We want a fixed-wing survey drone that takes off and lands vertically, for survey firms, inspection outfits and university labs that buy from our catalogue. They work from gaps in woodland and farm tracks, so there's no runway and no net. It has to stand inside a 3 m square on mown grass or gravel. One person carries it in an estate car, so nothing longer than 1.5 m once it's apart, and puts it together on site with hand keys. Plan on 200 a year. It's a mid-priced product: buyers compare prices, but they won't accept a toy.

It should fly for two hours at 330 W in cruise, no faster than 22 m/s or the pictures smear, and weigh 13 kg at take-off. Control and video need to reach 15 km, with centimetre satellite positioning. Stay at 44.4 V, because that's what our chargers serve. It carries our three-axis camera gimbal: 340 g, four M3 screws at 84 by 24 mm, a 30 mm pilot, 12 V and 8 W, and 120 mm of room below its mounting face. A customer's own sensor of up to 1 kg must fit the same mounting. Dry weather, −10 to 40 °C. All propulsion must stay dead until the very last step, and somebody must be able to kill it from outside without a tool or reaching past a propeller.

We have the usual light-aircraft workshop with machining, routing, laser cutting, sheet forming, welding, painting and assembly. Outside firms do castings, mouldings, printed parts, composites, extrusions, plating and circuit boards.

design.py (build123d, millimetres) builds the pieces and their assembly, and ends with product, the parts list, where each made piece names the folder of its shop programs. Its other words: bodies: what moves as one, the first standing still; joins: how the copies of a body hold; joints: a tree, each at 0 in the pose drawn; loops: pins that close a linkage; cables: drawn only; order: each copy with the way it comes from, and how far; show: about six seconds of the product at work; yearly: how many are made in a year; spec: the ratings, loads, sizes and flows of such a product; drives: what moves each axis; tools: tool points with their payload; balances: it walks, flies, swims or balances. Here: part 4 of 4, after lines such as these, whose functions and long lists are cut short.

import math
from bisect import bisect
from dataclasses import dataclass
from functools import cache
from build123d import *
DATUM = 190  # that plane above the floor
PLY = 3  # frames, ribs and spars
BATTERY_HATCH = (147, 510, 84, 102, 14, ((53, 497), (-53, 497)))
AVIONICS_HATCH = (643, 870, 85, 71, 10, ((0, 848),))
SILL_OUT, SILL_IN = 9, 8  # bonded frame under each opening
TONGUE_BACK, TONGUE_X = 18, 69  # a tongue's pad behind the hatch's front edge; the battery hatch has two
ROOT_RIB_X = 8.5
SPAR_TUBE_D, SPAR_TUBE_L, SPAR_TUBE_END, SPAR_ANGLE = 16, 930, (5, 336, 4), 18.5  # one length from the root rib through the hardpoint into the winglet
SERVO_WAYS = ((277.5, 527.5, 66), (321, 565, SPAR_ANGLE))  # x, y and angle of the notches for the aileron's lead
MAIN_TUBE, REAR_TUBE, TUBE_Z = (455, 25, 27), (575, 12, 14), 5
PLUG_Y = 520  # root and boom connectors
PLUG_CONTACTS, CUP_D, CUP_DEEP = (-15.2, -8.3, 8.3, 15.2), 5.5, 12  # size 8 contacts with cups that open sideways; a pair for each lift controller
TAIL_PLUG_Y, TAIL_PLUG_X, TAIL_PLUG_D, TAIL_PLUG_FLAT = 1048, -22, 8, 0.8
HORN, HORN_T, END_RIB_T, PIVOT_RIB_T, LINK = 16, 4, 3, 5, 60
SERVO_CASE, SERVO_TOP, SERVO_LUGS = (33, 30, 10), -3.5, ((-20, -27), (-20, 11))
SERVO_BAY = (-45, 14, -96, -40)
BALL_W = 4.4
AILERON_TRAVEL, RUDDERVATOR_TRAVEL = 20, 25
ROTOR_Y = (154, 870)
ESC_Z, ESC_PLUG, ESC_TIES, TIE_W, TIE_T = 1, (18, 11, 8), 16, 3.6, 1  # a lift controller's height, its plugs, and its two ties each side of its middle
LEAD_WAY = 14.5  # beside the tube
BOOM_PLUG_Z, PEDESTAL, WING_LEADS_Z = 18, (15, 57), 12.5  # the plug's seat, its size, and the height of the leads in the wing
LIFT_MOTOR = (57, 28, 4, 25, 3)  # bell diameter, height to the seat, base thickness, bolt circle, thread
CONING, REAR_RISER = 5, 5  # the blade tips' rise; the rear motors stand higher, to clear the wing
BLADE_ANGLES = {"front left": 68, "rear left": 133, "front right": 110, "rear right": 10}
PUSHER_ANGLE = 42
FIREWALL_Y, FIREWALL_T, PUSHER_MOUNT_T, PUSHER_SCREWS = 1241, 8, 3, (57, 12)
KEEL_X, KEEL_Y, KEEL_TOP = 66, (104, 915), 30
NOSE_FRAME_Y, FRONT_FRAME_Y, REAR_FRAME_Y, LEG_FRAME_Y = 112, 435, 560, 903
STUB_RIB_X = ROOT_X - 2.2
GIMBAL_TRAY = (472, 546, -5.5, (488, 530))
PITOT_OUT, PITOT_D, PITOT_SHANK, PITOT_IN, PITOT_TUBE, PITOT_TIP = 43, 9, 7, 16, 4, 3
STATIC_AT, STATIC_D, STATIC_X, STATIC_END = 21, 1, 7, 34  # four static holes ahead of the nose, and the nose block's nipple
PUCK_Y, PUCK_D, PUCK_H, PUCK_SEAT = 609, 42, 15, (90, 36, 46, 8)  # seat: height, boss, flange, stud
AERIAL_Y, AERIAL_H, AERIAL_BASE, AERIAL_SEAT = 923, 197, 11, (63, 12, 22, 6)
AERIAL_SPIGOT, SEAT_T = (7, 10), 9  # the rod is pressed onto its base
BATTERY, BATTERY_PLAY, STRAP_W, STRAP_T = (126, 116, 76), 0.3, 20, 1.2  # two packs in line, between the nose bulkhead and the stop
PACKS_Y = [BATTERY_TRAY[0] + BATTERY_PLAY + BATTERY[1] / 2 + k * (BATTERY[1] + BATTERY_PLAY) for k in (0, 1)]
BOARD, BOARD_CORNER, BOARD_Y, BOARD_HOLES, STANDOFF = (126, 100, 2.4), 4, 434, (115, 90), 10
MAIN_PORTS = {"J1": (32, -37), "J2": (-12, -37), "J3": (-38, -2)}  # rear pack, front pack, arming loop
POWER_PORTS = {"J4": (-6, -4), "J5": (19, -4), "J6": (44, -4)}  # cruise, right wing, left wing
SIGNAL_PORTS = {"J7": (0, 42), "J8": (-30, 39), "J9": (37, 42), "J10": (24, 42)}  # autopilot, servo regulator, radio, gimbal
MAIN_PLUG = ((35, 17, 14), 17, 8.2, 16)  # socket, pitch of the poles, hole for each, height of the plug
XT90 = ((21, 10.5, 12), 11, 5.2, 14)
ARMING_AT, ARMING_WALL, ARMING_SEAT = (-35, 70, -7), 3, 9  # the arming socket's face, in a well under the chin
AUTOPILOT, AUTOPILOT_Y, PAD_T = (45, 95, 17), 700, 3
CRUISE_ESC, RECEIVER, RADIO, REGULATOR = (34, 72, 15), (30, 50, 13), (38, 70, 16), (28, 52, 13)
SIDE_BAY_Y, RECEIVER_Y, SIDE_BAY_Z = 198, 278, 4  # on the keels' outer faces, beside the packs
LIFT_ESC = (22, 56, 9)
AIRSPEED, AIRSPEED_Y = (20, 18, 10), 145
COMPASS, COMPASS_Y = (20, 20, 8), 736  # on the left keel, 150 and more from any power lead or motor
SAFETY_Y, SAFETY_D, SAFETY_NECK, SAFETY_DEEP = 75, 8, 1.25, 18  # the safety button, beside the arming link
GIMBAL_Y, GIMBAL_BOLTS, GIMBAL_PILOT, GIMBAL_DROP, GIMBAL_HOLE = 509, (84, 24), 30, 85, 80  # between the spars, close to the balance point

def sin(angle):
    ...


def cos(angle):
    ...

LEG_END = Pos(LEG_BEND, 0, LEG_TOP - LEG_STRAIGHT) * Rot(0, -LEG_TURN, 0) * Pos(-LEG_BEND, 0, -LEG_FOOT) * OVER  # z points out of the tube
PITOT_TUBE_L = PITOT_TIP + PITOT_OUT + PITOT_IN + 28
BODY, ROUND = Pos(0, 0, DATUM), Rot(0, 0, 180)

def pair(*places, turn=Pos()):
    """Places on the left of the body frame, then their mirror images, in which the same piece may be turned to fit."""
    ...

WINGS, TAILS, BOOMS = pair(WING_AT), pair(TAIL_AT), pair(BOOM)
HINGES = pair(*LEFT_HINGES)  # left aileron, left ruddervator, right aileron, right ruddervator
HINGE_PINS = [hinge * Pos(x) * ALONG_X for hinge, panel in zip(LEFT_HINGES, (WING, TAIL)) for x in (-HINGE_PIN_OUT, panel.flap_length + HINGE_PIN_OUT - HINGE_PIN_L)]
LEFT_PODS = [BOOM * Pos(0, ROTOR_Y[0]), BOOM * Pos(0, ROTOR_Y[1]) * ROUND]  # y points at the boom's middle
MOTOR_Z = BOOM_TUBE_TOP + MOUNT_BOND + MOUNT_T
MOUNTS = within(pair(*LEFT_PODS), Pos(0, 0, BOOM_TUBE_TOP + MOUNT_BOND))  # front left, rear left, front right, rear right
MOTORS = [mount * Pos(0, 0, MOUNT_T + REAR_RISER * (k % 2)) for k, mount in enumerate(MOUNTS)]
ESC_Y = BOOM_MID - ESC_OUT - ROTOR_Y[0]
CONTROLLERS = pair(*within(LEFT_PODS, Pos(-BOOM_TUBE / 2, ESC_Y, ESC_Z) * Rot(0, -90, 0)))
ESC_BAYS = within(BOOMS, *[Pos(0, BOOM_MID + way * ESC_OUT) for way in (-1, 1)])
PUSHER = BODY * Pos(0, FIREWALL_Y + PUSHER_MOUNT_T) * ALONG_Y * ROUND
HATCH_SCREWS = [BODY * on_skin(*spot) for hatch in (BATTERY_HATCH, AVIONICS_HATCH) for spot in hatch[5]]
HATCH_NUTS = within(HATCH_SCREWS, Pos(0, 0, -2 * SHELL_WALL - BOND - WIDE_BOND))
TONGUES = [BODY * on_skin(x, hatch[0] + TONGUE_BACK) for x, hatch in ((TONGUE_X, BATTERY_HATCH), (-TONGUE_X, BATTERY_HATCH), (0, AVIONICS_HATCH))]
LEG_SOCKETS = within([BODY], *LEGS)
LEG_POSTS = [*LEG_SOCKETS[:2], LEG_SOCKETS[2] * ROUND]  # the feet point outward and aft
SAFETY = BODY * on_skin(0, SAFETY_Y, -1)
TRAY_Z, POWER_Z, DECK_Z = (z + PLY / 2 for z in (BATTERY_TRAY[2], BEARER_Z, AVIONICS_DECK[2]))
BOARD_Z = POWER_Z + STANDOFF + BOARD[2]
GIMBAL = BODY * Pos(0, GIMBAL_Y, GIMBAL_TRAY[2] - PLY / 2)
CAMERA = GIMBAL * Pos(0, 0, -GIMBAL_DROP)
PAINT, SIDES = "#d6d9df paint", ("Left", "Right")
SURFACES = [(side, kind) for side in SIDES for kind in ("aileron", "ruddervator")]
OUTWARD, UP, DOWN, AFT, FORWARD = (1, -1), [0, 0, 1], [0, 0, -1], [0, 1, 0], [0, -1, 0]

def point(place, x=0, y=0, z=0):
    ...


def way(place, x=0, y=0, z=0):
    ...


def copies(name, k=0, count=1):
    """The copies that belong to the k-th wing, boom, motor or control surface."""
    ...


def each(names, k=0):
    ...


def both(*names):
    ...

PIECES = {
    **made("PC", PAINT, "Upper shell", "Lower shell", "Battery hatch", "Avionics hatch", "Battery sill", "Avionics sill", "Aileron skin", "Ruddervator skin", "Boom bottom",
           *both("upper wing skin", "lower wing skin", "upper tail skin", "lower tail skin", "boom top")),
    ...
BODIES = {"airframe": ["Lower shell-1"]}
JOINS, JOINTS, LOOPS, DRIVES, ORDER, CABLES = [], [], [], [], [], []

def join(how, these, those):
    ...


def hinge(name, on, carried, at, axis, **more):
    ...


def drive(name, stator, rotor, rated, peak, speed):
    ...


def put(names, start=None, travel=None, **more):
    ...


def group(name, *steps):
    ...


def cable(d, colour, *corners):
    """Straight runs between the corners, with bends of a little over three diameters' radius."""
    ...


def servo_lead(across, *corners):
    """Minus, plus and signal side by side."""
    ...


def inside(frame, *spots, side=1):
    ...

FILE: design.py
# Control surfaces: the servo's arm, the pushrod and the horn form a parallelogram
def control_surface(k):
    side, kind = SURFACES[k]
    name, frame, out, travel = f"{side.lower()} {kind}", HINGES[k], OUTWARD[k // 2], (AILERON_TRAVEL, RUDDERVATOR_TRAVEL)[k % 2]
    axis, along, over, under, bays = way(frame, 1), way(frame, out), way(frame, z=1), way(frame, z=-1), 2 - k % 2
    horn, seat, cover = each([f"{side} {kind} {part}" for part in ("horn", "frame", "cover")])
    insert, case, arm, rod = each(["Horn insert", "Servo case", "Servo arm", "Pushrod"], k)
    rib, spar = each([f"{kind.capitalize()} end rib", f"{kind.capitalize()} spar"], k // 2)
    skins, cores = copies(f"{kind.capitalize()} skin", k // 2, 2 * bays), copies(f"{kind.capitalize()} core", k // 2, bays)
    pins, balls, screws = (copies(part, k, 2) for part in ("Hinge pin", "Link ball", "Link screw"))
    tip, middle, lug, middle_pin = f"{side} {('winglet', 'tail tip')[k % 2]}-1", *each(["Aileron middle rib", "Hinge lug"], k // 2), f"Hinge pin-{9 + k // 2}"
    ribs = [horn, middle, rib] if bays == 2 else [horn, rib]
    for n, foam in enumerate(cores):
        join("glue", skins[2 * n:2 * n + 2], [foam, *ribs[n:n + 2]])
        join("glue", [skins[2 * n]], [skins[2 * n + 1]])
    join("glue", pins[:1], [horn])
    join("glue", pins[1:], [rib])
    join("press", [insert], [horn])
    join("glue", [spar], [seat])
    ball_x = out * (HORN_T + BALL_W / 2)
    hinge(name, "airframe", [*ribs, *skins, *cores, *pins, *[middle_pin] * (bays == 2), insert, balls[1], screws[1]], point(frame), axis, range=[-travel, travel])
    hinge(f"{name} arm", "airframe", [arm, balls[0], screws[0]], point(frame, 0, -LINK), axis)
    hinge(f"{name} rod", f"{name} arm", [rod], point(frame, ball_x, -LINK, -HORN), axis)  # both ends are ball links that work in one plane
    LOOPS.append({"between": [f"{name} rod", name], "at": point(frame, ball_x, 0, -HORN), "axis": axis})
    drive(name, case, arm, 0.45, 0.9, 460)
    closing = [put([horn, rib, *cores], over, 30), put(skins[::2], over, 20), put(pins[:1], way(frame, -out), 20), put(pins[1:], along, 20), put([insert], along, 8)]
    if bays == 2:
        join("glue", [middle_pin], [middle])
        join("glue", [lug], [spar])
        knuckle = group(f"{name} knuckle", put([middle]), put([lug], way(frame, y=-1), 15), put([middle_pin], along, 25))
        flap = group(name, put([skins[1]]), put(knuckle, over, 30), put([skins[3]], under, 20), *closing)
        hung = group(f"{name} hung", put(flap), put([spar], way(frame, y=-1), 10), put([seat], way(frame, -out), 25), put([tip], along, 25))
    else:
        flap = group(name, put([skins[1]]), *closing)
        hung = group(f"{name} hung", put([seat]), put([spar], over, 25), put(flap, path=[way(frame, 8 * out), way(frame, y=40)]), put([tip], along, 25))
    servo = group(f"{name} servo", put([case, arm]))
    link = group(f"{name} link", put([rod, *balls]))
    return hung, [seat, spar, tip], [put(servo, under, 40), put([cover], under, 30), put(copies("Servo screw", k, 2), under, 25), put(link, path=[way(frame, 3 * out), way(frame, z=-25)]), put(screws, along, 12)]


def lift_rotor(k):
    name, axis = list(BLADE_ANGLES)[k] + " rotor", way(MOTORS[k], z=1)
    base, stator, can, cap, clamp = each(["Lift motor base", "Lift motor stator", "Lift motor can", "Lift motor cap", "Propeller clamp"], k)
    blades = ["Clockwise propeller-1", "Anticlockwise propeller-1", "Anticlockwise propeller-2", "Clockwise propeller-2"][k]
    hinge(name, "airframe", [can, cap, blades, clamp, *copies("Propeller screw", k, 2)], point(MOTORS[k]), axis)
    drive(name, stator, can, 0.9, 1.3, 54000)
    motor = group(name + " motor", put([base, stator, *copies("Lift motor bearing", k, 2), can, cap]))
    riser, screws = [put(copies("Motor riser", k // 2), axis, 20)] * (k % 2), copies(("Front", "Rear")[k % 2] + " motor screw", k // 2, 4)
    return [*riser, put(motor, axis, 40), put(screws, way(MOTORS[k], z=-1), 35)], [put([blades], axis, 20), put([clamp], axis, 20), put(copies("Propeller screw", k, 2), axis, 25)]


def lift_controller(n):
    """Tied to the tube's side; the cover under it opens for a change."""
    place, tube = CONTROLLERS[n], f"Boom tube-{n // 2 + 1}"
    (unit, cover), plugs, ties = each(["Lift controller", "Controller cover"], n), copies("Controller plug", n, 2), copies("Cable tie", n, 2)
    join("press", plugs, [unit])  # held by their sprung contacts, and pulled out by hand
    join("tie", ties, [unit, tube])
    plugged = group(f"lift controller {n + 1}", put([unit]), put(plugs[:1], way(place, y=1), 10), put(plugs[1:], way(place, y=-1), 10))
    down = way(ESC_BAYS[n], z=-1)
    return [put(plugged, way(place, z=1), 25), put(ties, in_place="tied")], [put([cover], down, 20), put(copies("Cover screw", n, 2), down, 20)]


def boom(k):
    frame, up, down = BOOMS[k], way(BOOMS[k], z=1), way(BOOMS[k], z=-1)
    tube, saddle, bottom = each(["Boom tube", "Boom saddle", "Boom bottom"], k)
    top, formers, mounts, tapes, inserts = f"{SIDES[k]} boom top-1", copies("Boom former", k, 4), *(copies(part, k, 2) for part in ("Lift motor mount", "Boom tape", "Boom insert"))
    join("glue", [tube], [saddle, *formers, *mounts])
    join("glue", [top, bottom], [*formers, *tapes])
    join("glue", [top], [bottom])
    join("press", inserts, [saddle])
    bolts = [put(copies(part, n, 2), way(MOUNTS[n], side), travel) for n in (2 * k, 2 * k + 1) for part, side, travel in (("Mount bolt", 1, 45), ("Mount nut", -1, 20))]
    (front, rear), (front_unit, rear_unit) = ([steps(2 * k + n) for n in (0, 1)] for steps in (lift_rotor, lift_controller))
    taped = group(f"{SIDES[k].lower()} boom bottom", put([bottom]), *(put([tape], path=[way(frame, 3 * side), way(frame, z=20)]) for tape, side in zip(tapes, (-1, 1))))
    whole = group(f"{SIDES[k].lower()} boom", put([tube]), put([saddle, *mounts, *formers], up, 40), *bolts, put(inserts, up, 15), *front_unit[0], *rear_unit[0],
                  put(copies("Joint plug", 2 * k + 1), up, 20), put(copies("Boom plug screw", 2 * k + 1, 2), up, 20), put(taped, down, 40), put([top], up, 40), *front_unit[1], *rear_unit[1], *front[0], *rear[0])
    return [put(whole, down, 60), put(each(["Front boom screw", "Rear boom screw"], k), up, 60)], front[1] + rear[1]


def wing(k):
    side, frame, out = SIDES[k], WINGS[k], OUTWARD[k]
    up, inward = way(frame, z=1), way(frame, -out)
    upper, lower, foam, hardpoint, winglet = each([f"{side} {part}" for part in ("upper wing skin", "lower wing skin", "wing core", "hardpoint", "winglet")])
    root, tongue, tube, *sleeves = each(["Wing root rib", "Lock tongue", "Spar tube", "Main wing sleeve", "Rear wing sleeve"], k)
    hung, fittings, servo = control_surface(2 * k)
    join("glue", [upper, lower], [root, foam, hardpoint, *fittings])
    join("glue", [upper], [lower])
    join("glue", sleeves, [root, foam, hardpoint])  # they cure on a pair of joiners in the master fuselage frame, which sets their pitch
    join("glue", [tube], [root, foam, hardpoint, winglet])
    nuts = copies("Root plug nut", 2 * k + 1, 2)
    join("glue", [tongue, *nuts], [root])  # the tongue is bonded while its lock screw holds it in line; the nuts so that the plug comes off from outside
    rib = group(f"{side.lower()} root rib", put([root]), put([tongue], [out, 0, 0], 40), put(nuts, way(frame, out), 10), put(copies("Joint plug", 2 * k), inward, 20),
                put(copies("Root plug screw", 2 * k + 1, 2), inward, 20))
    screw_sleeves = each(["Front boom sleeve", "Rear boom sleeve"], k)
    join("glue", screw_sleeves, [hardpoint])  # they cure screwed to a master saddle, which sets their pitch and their feet
    socket = group(f"{side.lower()} hardpoint", put([hardpoint]), put(screw_sleeves, way(BOOMS[k], z=1), 45), put(copies("Joint socket", 2 * k + 1), way(BOOMS[k], z=-1), 30),
                   put(copies("Boom plug screw", 2 * k, 2), way(BOOMS[k], z=-1), 30))
    under, propellers = boom(k)
    whole = group(f"{side.lower()} wing", put([lower]), put([foam], up, 50), put(rib, up, 50), put(socket, up, 50), put(sleeves, [-out, 0, 0], 270),
                  put(hung, up, 60), put([tube], way(frame, -out * cos(SPAR_ANGLE), -sin(SPAR_ANGLE)), SPAR_TUBE_L + 20), put([upper], up, 60), *servo, *under)
    return put(whole, [out, 0, 0], 280), propellers


def tail(k):
    side, frame, out = SIDES[k], TAILS[k], OUTWARD[k]
    up = way(frame, z=1)
    upper, lower, foam, root = each([f"{side} {part}" for part in ("upper tail skin", "lower tail skin", "tail core", "tail root")])
    spar, *studs = each(["Tail spar", "Front tail pin", "Rear tail pin", "Servo plug"], k)
    hung, fittings, servo = control_surface(2 * k + 1)
    join("glue", [upper, lower], [root, foam, spar, *fittings])
    join("glue", [upper], [lower])
    join("glue", [*studs, spar], [root])  # pins and plug cure while the panel is home in the master fuselage frame
    whole = group(f"{side.lower()} tail", put([lower]), put([foam], up, 30), put([root], up, 30), put([spar], up, 30), put(hung, up, 40), put([upper], up, 30), put(studs, way(frame, -out), 110), *servo)
    return put(whole, way(frame, out), 110)


def frame():
    """It is slotted together from nose bulkhead to firewall before it goes into the shell; the sleeves cure with the joiners in them."""
    keels, tail_keels, stubs, bearers, braces = (copies(name, 0, 2) for name in ("Keel", "Tail keel", "Stub rib", "Board bearer", "Leg brace"))
    decks, sleeves, gimbal_nuts = each(["Battery tray", "Avionics deck", "Gimbal tray"]), each(["Main centre sleeve", "Rear centre sleeve"]), copies("Gimbal nut", 0, 4)
    frames, sockets = each(["Front spar frame", "Rear spar frame", "Nose bulkhead", "Leg bulkhead"]), [*copies("Front leg socket", 0, 2), "Rear leg socket-1"]
    join("glue", keels, [*decks, "Battery stop-1", *bearers, *frames, *sleeves, "Lower shell-1"])
    join("glue", tail_keels, each(["Leg bulkhead", "Rear leg socket", "Front tail bulkhead", "Rear tail bulkhead", "Front tail socket", "Rear tail socket", "Firewall", "Lower shell"]))
    join("glue", gimbal_nuts, ["Gimbal tray-1"])  # so that the payload comes off from below
    join("press", copies("Firewall insert", 0, 4), ["Firewall-1"])
    join("glue", stubs, [*frames[:2], *sleeves])
    join("glue", ["Lower shell-1", "Upper shell-1"], [*frames, *stubs, *braces])
    for k, carrier in enumerate([*stubs, "Leg bulkhead-1"]):
        join("glue", [sockets[k]], [carrier])
        join("press", copies("Leg insert", k), [sockets[k]])
    ribs, posts = [], []
    for k, out in enumerate(OUTWARD):
        inward, nuts = [-out, 0, 0], copies("Root plug nut", 2 * k, 2)
        join("glue", [*copies("Lock block", k), *nuts], [stubs[k]])
        join("glue", [braces[k]], [keels[k], sockets[k]])
        ribs += group(f"{SIDES[k].lower()} stub rib", put([stubs[k]]), put([*copies("Lock block", k), sockets[k], *nuts], inward, 15), put(copies("Leg insert", k), inward, 40),
                      put([braces[k]], inward, 40), put(copies("Joint socket", 2 * k), [out, 0, 0], 20), put(copies("Root plug screw", 2 * k, 2), [out, 0, 0], 20))
        posts += group(f"board bearer {k + 1}", put([bearers[k]]), put([f"Standoff-{n - k}" for n in (2, 4)], UP, 10), put([f"Board screw-{n - 2 * k}" for n in (3, 7)], DOWN, 12))
    rear_socket = group("rear leg socket", put(sockets[2:]), put(["Leg insert-3"], AFT, 10))
    firewall = group("firewall", put(["Firewall-1"]), put(copies("Firewall insert", 0, 4), AFT, 10))
    return group("frame", put(keels[:1]), put(decks, [-1, 0, 0], 10), put(["Battery stop-1"], [-1, 0, 0], 10), put(gimbal_nuts, UP, 10), put(posts[:1], [-1, 0, 0], 10), put(posts[1:], [-1, 0, 0], 10), put(keels[1:], [-1, 0, 0], 10), put(frames, UP, 100),
                 put(ribs[:1], [1, 0, 0], 40), put(ribs[1:], [-1, 0, 0], 40), put(sleeves, [1, 0, 0], 490), put(each(["Main joiner", "Rear joiner"]), [1, 0, 0], 750),
                 put(rear_socket, AFT, 20), put(tail_keels, AFT, 30), put(tail_bulkhead(0), UP, 70), put(tail_bulkhead(1), UP, 70), put(firewall, AFT, 10))


def tail_bulkhead(k):
    wall, socket = each([f"{('Front', 'Rear')[k]} tail {part}" for part in ("bulkhead", "socket")])
    join("glue", [wall], [socket, "Lower shell-1", "Upper shell-1"])
    plates = copies("Tail lock plate", k, 2)
    join("glue", plates, [socket])  # so that they stay in line while the screws are out
    steps = [put([socket]), *(put([plate], [-out, 0, 0], 15) for plate, out in zip(plates, OUTWARD)), put([wall], FORWARD, 10)]
    if k == 0:
        join("glue", copies("Servo socket", 0, 2), [socket])
        steps += [put(copies("Servo socket", n), way(TAILS[n], out), 20) for n, out in enumerate(OUTWARD)]
    return group(wall[:-2].lower(), *steps)


def upper_shell():
    sills, seats = each(["Battery sill", "Avionics sill"]), each(["Puck seat", "Aerial seat"])
    join("glue", ["Upper shell-1"], [*sills, *seats, "Lower shell-1"])
    for nut, seat in zip(each(["Puck nut", "Aerial nut"]), seats):
        join("glue", [nut], [seat])  # so that the antenna unscrews from outside
    join("press", ["Link antenna-1"], ["Antenna base-1"])
    steps = [put(["Upper shell-1"]), put(sills + seats, DOWN, 110)]
    for k, place in enumerate(HATCH_NUTS):
        nut, insert = each(["Hatch nut", "Hatch insert"], k)
        join("glue", [nut], [sills[k // 2]])
        join("press", [insert], [nut])
        steps.append(put(group(f"hatch nut {k + 1}", put([nut]), put([insert], way(place, z=1), 10)), DOWN, 100))
    return group("upper shell", *steps, put(each(["Puck nut", "Aerial nut"]), DOWN, 20), put(["Satellite antenna-1"], UP, 25), put(group("link antenna", put(each(["Antenna base", "Link antenna"]))), UP, 25))


def hatch(k):
    """Its rear edge is lifted, then its tongues are drawn out from under the sill."""
    name, sizes, tongues = (("Battery", BATTERY_HATCH, (0, 1)), ("Avionics", AVIONICS_HATCH, (2,)))[k]
    lid, pivot = f"{name} hatch-1", TONGUES[tongues[0]]
    join("glue", [lid], [f"Hatch tongue-{n + 1}" for n in tongues])
    whole = group(f"{name.lower()} hatch", put([lid]), put([f"Hatch tongue-{n + 1}" for n in tongues], DOWN, 20))
    return put(whole, turn={"at": [0, sizes[0] + SILL_IN, point(pivot, 0, SILL_IN - TONGUE_BACK)[2]], "axis": [1, 0, 0], "angle": 1}, path=[[0, 5.5, (1.9, -0.2)[k]], [0, 0, 40]])


def fuselage_steps():
    shells, left_bay, right_bay = each(["Lower shell", "Upper shell"]), each(["Satellite receiver", "Radio", "Airspeed sensor", "Compass"]), each(["Cruise controller", "Servo regulator"])
    sockets, plugs = ([*copies(f"Main {part}", 0, 3), *copies(f"Power {part}", 0, 3)] for part in ("socket", "plug"))
    tapes = each(both("nose tape", "cone tape"))
    join("glue", shells, ["Nose block-1", "Firewall-1", *tapes])
    join("glue", ["Pitot sleeve-1"], ["Nose block-1", "Pitot tube-1"])
    join("glue", ["Pitot tube-1"], ["Nose block-1"])  # this seals the static chamber
    join("glue", ["Arming well-1"], ["Lower shell-1", "Arming socket-1"])
    join("glue", ["Damping pad-1"], ["Avionics deck-1", "Autopilot-1"])
    join("glue", left_bay, ["Keel-1"])  # these six are on peelable mounting tape
    join("glue", right_bay, ["Keel-2"])
    join("solder", sockets, ["Power board-1"])
    for k in (0, 1):
        join("tie", copies("Battery strap", k), [*copies("Battery", k), "Battery tray-1"])
    for socket, plug in zip([*sockets, "Arming socket-1"], [*plugs, "Arming plug-1"]):
        join("press", [plug], [socket])  # held by its sprung contacts, and pulled out by hand
    for leg, foot in zip(copies("Leg", 0, 3), copies("Foot", 0, 3)):
        join("press", [foot], [leg])
    board = group("power board", put(["Power board-1"]), put(sockets, UP, 10))
    motor = group("cruise motor", put([*each([f"Cruise motor {part}" for part in ("base", "stator", "sensor", "can", "cap")]), *copies("Cruise motor bearing", 0, 2)]))
    pusher = group("pusher drive", put(motor), put(["Pusher mount-1"], FORWARD, 15), put(copies("Cruise motor screw", 0, 4), FORWARD, 15))
    gimbal = group("gimbal", put([*each([f"Gimbal {part}" for part in ("plate", "base", "yaw arm", "roll arm", "camera", "lens")]), *copies("Gimbal damper", 0, 4)]))
    return [put(shells[:1]), put(["Safety button-1"], way(SAFETY, z=-1), 20), put(["Button nut-1"], way(SAFETY, z=1), 20), put(["Arming well-1"], UP, 40), put(["Arming socket-1"], UP, 30),
            *(put([tape], path=[[-6 * out, 0, 0], [0, 0, 40]]) for tape, out in zip(tapes, 2 * OUTWARD)), put(frame(), UP, 100), put(["Nose block-1"], UP, 30),
            put(copies("Leg", 0, 3), DOWN, 70), *(put(copies("Leg screw", k), way(place, 1), 30) for k, place in enumerate(LEG_SOCKETS)),
            *(put(copies("Foot", k), way(place * LEG_END, z=1), 20) for k, place in enumerate(LEG_POSTS)),
            put(left_bay + right_bay, UP, 80), put(upper_shell(), UP, 110), put(board, UP, 80), put([f"Board screw-{n}" for n in (2, 4, 6, 8)], UP, 80),
            put(["Pitot sleeve-1"], FORWARD, 25), put(["Pitot tube-1"], FORWARD, 95),
            put(pusher, AFT, 50), put(copies("Firewall screw", 0, 4), AFT, 60),
            put(["Damping pad-1"], UP, 80), put(["Autopilot-1"], UP, 80), put(gimbal, DOWN, 50), put(copies("Gimbal screw", 0, 4), DOWN, 50), put(plugs[2:], UP, 70)], plugs[:2]


def field_steps(pack_plugs):
    """The root and tail plugs mate in the same stroke that puts a wing or a tail panel on. The propellers go on before the packs, and the arming link last of all."""
    wings = [wing(0), wing(1)]
    return [wings[0][0], wings[1][0], put(copies("Wing lock screw", 0, 2), UP, 30), tail(0), tail(1), put(copies("Tail lock screw", 0, 4), UP, 45),
            *wings[0][1], *wings[1][1], put(["Pusher propeller-1"], AFT, 40), put(["Pusher washer-1"], AFT, 25), put(["Pusher nut-1"], AFT, 25),
            put(["Battery-1"], path=[[0, 70, 0], [0, 0, 130]]), put(["Battery-2"], UP, 130), put(copies("Battery strap", 0, 2), in_place="threaded"), put(pack_plugs, UP, 70), hatch(0), hatch(1),
            *(put(copies("Hatch screw", k), way(place, z=1), 15) for k, place in enumerate(HATCH_SCREWS)), put(["Arming plug-1"], DOWN, 40)]


SHOP_STEPS, PLUGS = fuselage_steps()
ORDER += SHOP_STEPS + field_steps(PLUGS)

hinge("pusher", "airframe", each(["Cruise motor can", "Cruise motor cap", "Pusher propeller", "Pusher washer", "Pusher nut"]), point(PUSHER), AFT)
drive("pusher", "Cruise motor stator-1", "Cruise motor can-1", 1.0, 1.8, 54000)
hinge("gimbal yaw", "airframe", ["Gimbal yaw arm-1"], point(GIMBAL), UP, range=[-150, 150])
hinge("gimbal roll", "gimbal yaw", ["Gimbal roll arm-1"], point(CAMERA), AFT, range=[-40, 40])
hinge("gimbal pitch", "gimbal roll", ["Gimbal camera-1", "Gimbal lens-1"], point(CAMERA), [-1, 0, 0], range=[-90, 25])
for axis_name, stator_part, rotor_part in (("yaw", "base", "yaw arm"), ("roll", "yaw arm", "roll arm"), ("pitch", "roll arm", "camera")):
    drive(f"gimbal {axis_name}", f"Gimbal {stator_part}-1", f"Gimbal {rotor_part}-1", 0.06, 0.12, 100)

# Supply rails
#   44.4 V, 52 A in hover, 97 A in transition, 192 A with every motor at its peak: two 225 A packs in series at J1 and J2, 8 AWG, through the current sensor.
#     A 250 A fuse at each pack's plus terminal opens this path on a short. The packs' other protection acts on their charge leads only; the autopilot watches current and voltage.
#   44.4 V motor bus, 189 A peak: from J3 by an 8 AWG loop through the arming link under the chin, to J4, J5 and J6.
#     Pulling the link, from ahead of the nose and without a tool, cuts all five motors; the safety button beside it and the radio's stop command hold their outputs at zero.
#     J6 and J5, 72 A peak each: a 14 AWG pair for each 60 A lift controller, 36 A peak, on its own 40 A contacts in the root and boom plugs; three phases to each lift motor.
#     J4, 45 A peak: 12 AWG to the 115 A cruise controller; three phases to the cruise motor, and a lead back from its position sensor.
#     All five controllers brake their motors. The cruise controller parks the pusher level for take-off and landing; the others sense position by back-EMF.
#   The low-voltage rails branch off ahead of the arming link, so the aircraft is set up with its motors dead.
#   7.4 V, 10 A, 8 A with four servos stalled: fuse F1 and J8, a 10 A plug that fits no 12 V outlet, to the servo regulator; 18 AWG to the autopilot's servo rail; with each servo's signal through the root and tail plugs.
#   5 V, 3 A, fuse F2: J7, with the current and voltage signals, to the autopilot, which feeds satellite receiver, compass, airspeed sensor and safety button.
#   12 V, 3 A, fuse F3: J9 to the radio, J10 to the gimbal, whose three motors, encoders and camera are wired inside it.
AWG8, AWG12, AWG14, PHASE, MULTICORE, LEAD, HOSE = 6.5, 4, 3.2, 3, 2.5, 2, PITOT_TUBE + 1
MAIN_TOP, PLUG_TOP = (BOARD_Z + kind[0][2] + kind[3] for kind in (MAIN_PLUG, XT90))
ROOT_CUPS, WING_CUPS = STUB_RIB_X + PLY / 2 - CUP_DEEP, ROOT_RIB_X - PLY / 2 + CUP_DEEP
PILOT_FRONT, PILOT_REAR = AUTOPILOT_Y - AUTOPILOT[1] / 2, AUTOPILOT_Y + AUTOPILOT[1] / 2
ESC_TOP, RADIO_TOP, RECEIVER_TOP, REGULATOR_TOP, AIRSPEED_TOP, COMPASS_TOP = (SIDE_BAY_Z + sizes[0] / 2 for sizes in (CRUISE_ESC, RADIO, RECEIVER, REGULATOR, AIRSPEED, COMPASS))
LOOM_Z, BAY_X = KEEL_TOP + 3.5, KEEL_X + 9  # the looms lie on the frames, outside the keels


def outlet(name, rise):
    x, y = SIGNAL_PORTS[name]
    return [(x, BOARD_Y + y, BOARD_Z), (x, BOARD_Y + y, BOARD_Z + rise)]


def pole(port, sign):
    """Where a port's plus (1) or minus (-1) pole stands."""
    (x, y), pitch = (MAIN_PORTS[port], -MAIN_PLUG[1]) if port in MAIN_PORTS else (POWER_PORTS[port], XT90[1])
    return x + sign * pitch / 2, BOARD_Y + y


def power_cables():
    arch, cup_z = MAIN_TOP + 23, ARMING_AT[2] + MAIN_PLUG[0][2] + 5
    for sign, colour in ((1, "red"), (-1, "black")):
        for port, pack_y, high in (("J1", PACKS_Y[1] + 30, arch), ("J2", PACKS_Y[0] + 44, arch - 7)):
            x, y = pole(port, sign)
            cable(AWG8, colour, *inside(BODY, (x, y, MAIN_TOP), (x, y, arch), (x, pack_y, high), (x, pack_y, TRAY_Z + BATTERY[2])))
        (x, y), lane, cup_y = pole("J3", sign), -79 - 3.5 * sign, ARMING_AT[1] - sign * MAIN_PLUG[1] / 2
        cable(AWG8, "red", *inside(BODY, (x, y, MAIN_TOP), (x, y, arch), (x, 385, arch), (lane - 14, 300, 48), (lane - 14, 215, 42), (lane - 1, 140, 30), (lane, NOSE_FRAME_Y, 12), (lane + 3, cup_y, cup_z), (ARMING_AT[0] - 6, cup_y, cup_z)))
        (x, y), lane = pole("J4", sign), 3 * sign - BAY_X
        cable(AWG12, colour, *inside(BODY, (x, y, PLUG_TOP), (x, y, 73), (lane, 398 - 4 * sign, 56), (lane, SIDE_BAY_Y - 20, 44), (lane, SIDE_BAY_Y - 20, ESC_TOP)))
        for k, out in enumerate(OUTWARD):
            for fore in (-1, 1):  # plus on the outer contacts, minus on the inner
                (x, y), cup = pole(("J6", "J5")[k], sign), PLUG_Y + fore * PLUG_CONTACTS[2 + (sign > 0)]
                cable(AWG14, colour, *inside(BODY, (x, y + 1.7 * fore, PLUG_TOP), (x, y + 1.7 * fore, 70), (88 * out, cup, 54), (150 * out, cup, TUBE_Z), (ROOT_CUPS * out, cup, TUBE_Z)))
                cable(AWG14, colour, *inside(WINGS[k], (WING_CUPS, cup, TUBE_Z), (45, cup, TUBE_Z), (110, cup, WING_LEADS_Z), (248, cup, WING_LEADS_Z), side=out))
    for x, colour in zip((-4, 0, 4), ("red", "yellow", "black")):
        cable(AWG14, colour, *inside(BODY, (x - BAY_X, SIDE_BAY_Y + 26, ESC_TOP), (x - BAY_X, SIDE_BAY_Y + 26, 35), (x - 86, 270, 35), (x - 86, 690, 35), (x, 880, 32), (x, 960, 32), (x, 1140, 25.5), (x, FIREWALL_Y + PUSHER_MOUNT_T, 25.5)))
    cable(LEAD, "blue", *inside(BODY, (-BAY_X, SIDE_BAY_Y - 4, ESC_TOP), (-BAY_X, SIDE_BAY_Y - 4, 39), (-86, 270, 39), (-86, 690, 39), (0, 880, 36), (0, 960, 36), (0, 1140, 21), (0, 1200, 0), (0, FIREWALL_Y + PUSHER_MOUNT_T - 8, 0)))
    cable(MULTICORE, "red", *inside(BODY, *outlet("J8", 26), (-73, 455, 42), (-73, RECEIVER_Y + 16, 42), (-73, RECEIVER_Y + 16, REGULATOR_TOP)))
    for x, colour in ((-1.2, "red"), (1.2, "black")):
        cable(LEAD, colour, *inside(BODY, (x - 76, RECEIVER_Y - 16, REGULATOR_TOP), (x - 76, RECEIVER_Y - 16, 38), (x - 81, 580, 39), (x - 8, 628, 36), (x - 8, PILOT_FRONT, 36)))


def boom_cables(k, rear):
    """The front controller lies inboard of the tube and the rear one outboard, so that their leads never cross."""
    pod, out, side_x, top = pair(LEFT_PODS[rear])[k], OUTWARD[k], -LEAD_WAY, MOTOR_Z + 2.1 + (REAR_RISER - 0.5) * rear
    plug_y, feed_y, phase_y, boss_y = abs(PLUG_Y - ROTOR_Y[rear]), *(ESC_Y + way * (LIFT_ESC[1] / 2 + ESC_PLUG[1]) for way in (1, -1)), LIFT_MOTOR[0] / 2
    for d, colour, cup, x, z in ((AWG14, "red", PLUG_CONTACTS[0], -12.6, 4.5), (AWG14, "black", PLUG_CONTACTS[1], -16, -4), (LEAD, "white", -1, -19, 0)):
        cable(d, colour, *inside(pod, (-CUP_D / 2 if d == AWG14 else -2, plug_y + cup, 8.4), (x - 1, plug_y + cup, 4.8), (x, plug_y - 110, z), (side_x, feed_y + 45, z), (side_x, feed_y, z), side=out))
    for colour, z, x, *bends in (("red", 4.5, 3.8, (side_x, 90, 4.5), (3.8, 61, top)), ("yellow", 0, 0, (side_x, 86, 0), (side_x, 70, top), (0, 46, top)), ("black", -4.5, -3.8, (side_x, 78, -4.5), (side_x, 58, top), (-3.8, 39, top))):
        cable(PHASE, colour, *inside(pod, (side_x, phase_y, z), *bends, (x, boss_y, top), side=out))


def signal_cables(k):
    out, root_x = OUTWARD[k], WING_CUPS - 1
    servo = [(SERVO_BAY[0] - 14, -LINK - 8, 0), (SERVO_TOP - SERVO_CASE[0], -LINK - 8, 0)]
    cable(AWG14, "grey", *inside(BODY, (18, PILOT_FRONT, 39), (18, 635, 39), (98, 600, 40), (98, PLUG_Y, 36), (150, PLUG_Y, TUBE_Z), (ROOT_CUPS + 1, PLUG_Y, TUBE_Z), side=out))
    cable(MULTICORE, "white", *inside(WINGS[k], (root_x, PLUG_Y - 2, TUBE_Z), (45, PLUG_Y - 2, TUBE_Z), (110, PLUG_Y - 2, WING_LEADS_Z), (248, PLUG_Y - 2, WING_LEADS_Z), side=out))
    servo_lead(UP, *inside(WINGS[k], (root_x, PLUG_Y + 2, TUBE_Z), (45, PLUG_Y + 4, TUBE_Z), (110, PLUG_Y + 4, WING_LEADS_Z), (276, PLUG_Y + 4, WING_LEADS_Z), (290, 555, 10), (SERVO_WAYS[1][0] + 15, SERVO_WAYS[1][1] + 5, 7), side=out), *inside(HINGES[2 * k], *servo, side=out))
    servo_lead(UP, *inside(BODY, (9, PILOT_REAR, 41), (9, 870, 41), (24, 900, 32), (22, 1020, 14), (22, TAIL_PLUG_Y, 4), side=out), *inside(TAILS[k], (TAIL_PLUG_X - 27, TAIL_PLUG_Y, 0), (TAIL_PLUG_X - 16, TAIL_PLUG_Y, 0), side=out))
    servo_lead(way(TAILS[k], z=1), *inside(TAILS[k], (0, TAIL_PLUG_Y, 0), (19, TAIL_PLUG_Y, 0), side=out), *inside(HINGES[2 * k + 1], (SERVO_BAY[0] - 17, -LINK - 8, 0), servo[1], side=out))


def left_loom(x, y, top):
    """Forward from the rear spar frame at x, then down onto a unit in the left side bay."""
    return [(x, REAR_FRAME_Y + 14, LOOM_Z), (x, y + 25, LOOM_Z), (BAY_X, y, LOOM_Z), (BAY_X, y, top)]


def avionics_cables():
    gimbal_z, sensor_x, button_z = GIMBAL_TRAY[2] - PLY / 2 - 13, KEEL_X + PLY / 2 + AIRSPEED[2] / 2, point(SAFETY, z=-SAFETY_DEEP)[2] - DATUM
    sensor_front, button_y = AIRSPEED_Y - AIRSPEED[1] / 2, point(SAFETY, z=-SAFETY_DEEP)[1]
    for d, colour, corners in (
            (MULTICORE, "red", [*outlet("J7", 14), (3, 580, 44), (3, 630, 36), (3, PILOT_FRONT, 36)]),
            (MULTICORE, "red", [*outlet("J9", 16), (BAY_X, 440, 42), (BAY_X, SIDE_BAY_Y - 25, 42), (BAY_X, SIDE_BAY_Y - 25, RADIO_TOP)]),
            (MULTICORE, "red", [*outlet("J10", 12), (-5, GIMBAL_Y, 38), (-5, GIMBAL_Y, gimbal_z)]),
            (LEAD, "grey", [(8, PILOT_FRONT, 30), (8, 630, 30), (55, 590, LOOM_Z), *left_loom(79, RECEIVER_Y + 15, RECEIVER_TOP)]),
            (MULTICORE, "black", [(0, PUCK_Y, PUCK_SEAT[0] - SEAT_T - 7), (0, PUCK_Y, 62), (70, 592, 46), *left_loom(83, RECEIVER_Y - 12, RECEIVER_TOP)]),  # coaxial
            (LEAD, "grey", [(13, PILOT_FRONT, 30), (13, 636, 30), (60, 598, LOOM_Z), (86.5, 590, LOOM_Z), *left_loom(86.5, SIDE_BAY_Y + 26, RADIO_TOP)]),
            (MULTICORE, "blue", [(5, GIMBAL_Y, gimbal_z), (5, GIMBAL_Y, 36), (90, 495, 37), *left_loom(90, SIDE_BAY_Y + 9, RADIO_TOP)[1:]]),  # video and gimbal control
            (MULTICORE, "black", [(0, AERIAL_Y, AERIAL_SEAT[0] - SEAT_T - 6), (0, AERIAL_Y, 38), (34, 895, 43), (72, 800, 35), (93.5, 660, LOOM_Z), *left_loom(93.5, SIDE_BAY_Y - 8, RADIO_TOP)]),  # coaxial
            (LEAD, "white", [(-13, PILOT_FRONT, 30), (-13, 628, 30), (-55, 590, LOOM_Z), (-78, 576, LOOM_Z), (-78, 540, LOOM_Z), (-70, 470, LOOM_Z), (-70, SIDE_BAY_Y + 10, LOOM_Z), (-70, SIDE_BAY_Y + 10, ESC_TOP)]),
            (LEAD, "grey", [(16, PILOT_REAR, 33), (16, PILOT_REAR + 14, 33), (sensor_x, PILOT_REAR + 14, LOOM_Z), (sensor_x, COMPASS_Y, LOOM_Z), (sensor_x, COMPASS_Y, COMPASS_TOP)]),
            (LEAD, "grey", [(13, PILOT_FRONT, 35), (13, 628, 35), (79, 580, 38), (79, 540, 38), (sensor_x - 2, 470, 37), (sensor_x - 2, AIRSPEED_Y, 35), (sensor_x - 2, AIRSPEED_Y, AIRSPEED_TOP)]),
            (LEAD, "grey", [(-2, PILOT_FRONT, 30), (-2, 626, 30), (82, 578, 40), (82, 190, 39), (86, 130, 22), (84, 98, 16), (0, button_y, 16), (0, button_y, button_z)]),
            (HOSE, "white", [(0, PITOT_TUBE_L - PITOT_OUT - PITOT_TIP, 0), (0, 58, 0), (76, 94, 7), (sensor_x + 3, 122, 7), (sensor_x, sensor_front, 1)]),
            (HOSE, "white", [(STATIC_X, STATIC_END, 0), (STATIC_X, 46, 0), (79, 88, 14), (sensor_x + 4, 122, 14), (sensor_x, sensor_front, 9)])):
        cable(d, colour, *inside(BODY, *corners))


power_cables()
avionics_cables()
for side_number in (0, 1):
    signal_cables(side_number)
    boom_cables(side_number, 0)
    boom_cables(side_number, 1)

SPIN = {"front left rotor": -1, "rear left rotor": 1, "front right rotor": 1, "rear right rotor": -1}
product = {
    "name": "Fixed-wing VTOL survey drone",
    "yearly": 200,
    "balances": True,
    "pieces": PIECES,
    "bodies": BODIES,
    "joins": JOINS,
    "joints": JOINTS,
    "loops": LOOPS,
    "drives": DRIVES,
    "tools": [{"on": "Gimbal tray-1", "at": point(GIMBAL), "payload_kg": 1}],  # in place of the gimbal
    "cables": CABLES,
    "order": ORDER,
    "show": [
        {"move": {"pusher": -PUSHER_ANGLE, "left aileron": 20, "right aileron": -20, "left ruddervator": 25, "right ruddervator": 25}, "seconds": 0.6},
        {"move": {"left aileron": -20, "right aileron": 20, "left ruddervator": -25, "right ruddervator": -25}, "seconds": 0.8},
        {"move": {"left aileron": 0, "right aileron": 0, "left ruddervator": 0, "right ruddervator": 0, **{name: 1080 * hand for name, hand in SPIN.items()}}, "seconds": 1.5, "steady": True},
        {"move": {"pusher": -720, "gimbal pitch": -90, **{name: 1800 * hand for name, hand in SPIN.items()}}, "seconds": 1.2, "steady": True},
        {"move": {"pusher": -1440, "left aileron": 10, "right aileron": -10, "left ruddervator": -12, "right ruddervator": 12, "gimbal yaw": 90, "gimbal roll": 20, "gimbal pitch": -40}, "seconds": 1, "steady": True},
        {"move": {"pusher": -2160, "left aileron": 0, "right aileron": 0, "left ruddervator": 0, "right ruddervator": 0, "gimbal yaw": 0, "gimbal roll": 0, "gimbal pitch": 0}, "seconds": 1, "steady": True}],
    "spec": {"size": [2500, None, None], "grams": 13000, "volts": 44.4, "watts": 330, "run_hours": 2},
}
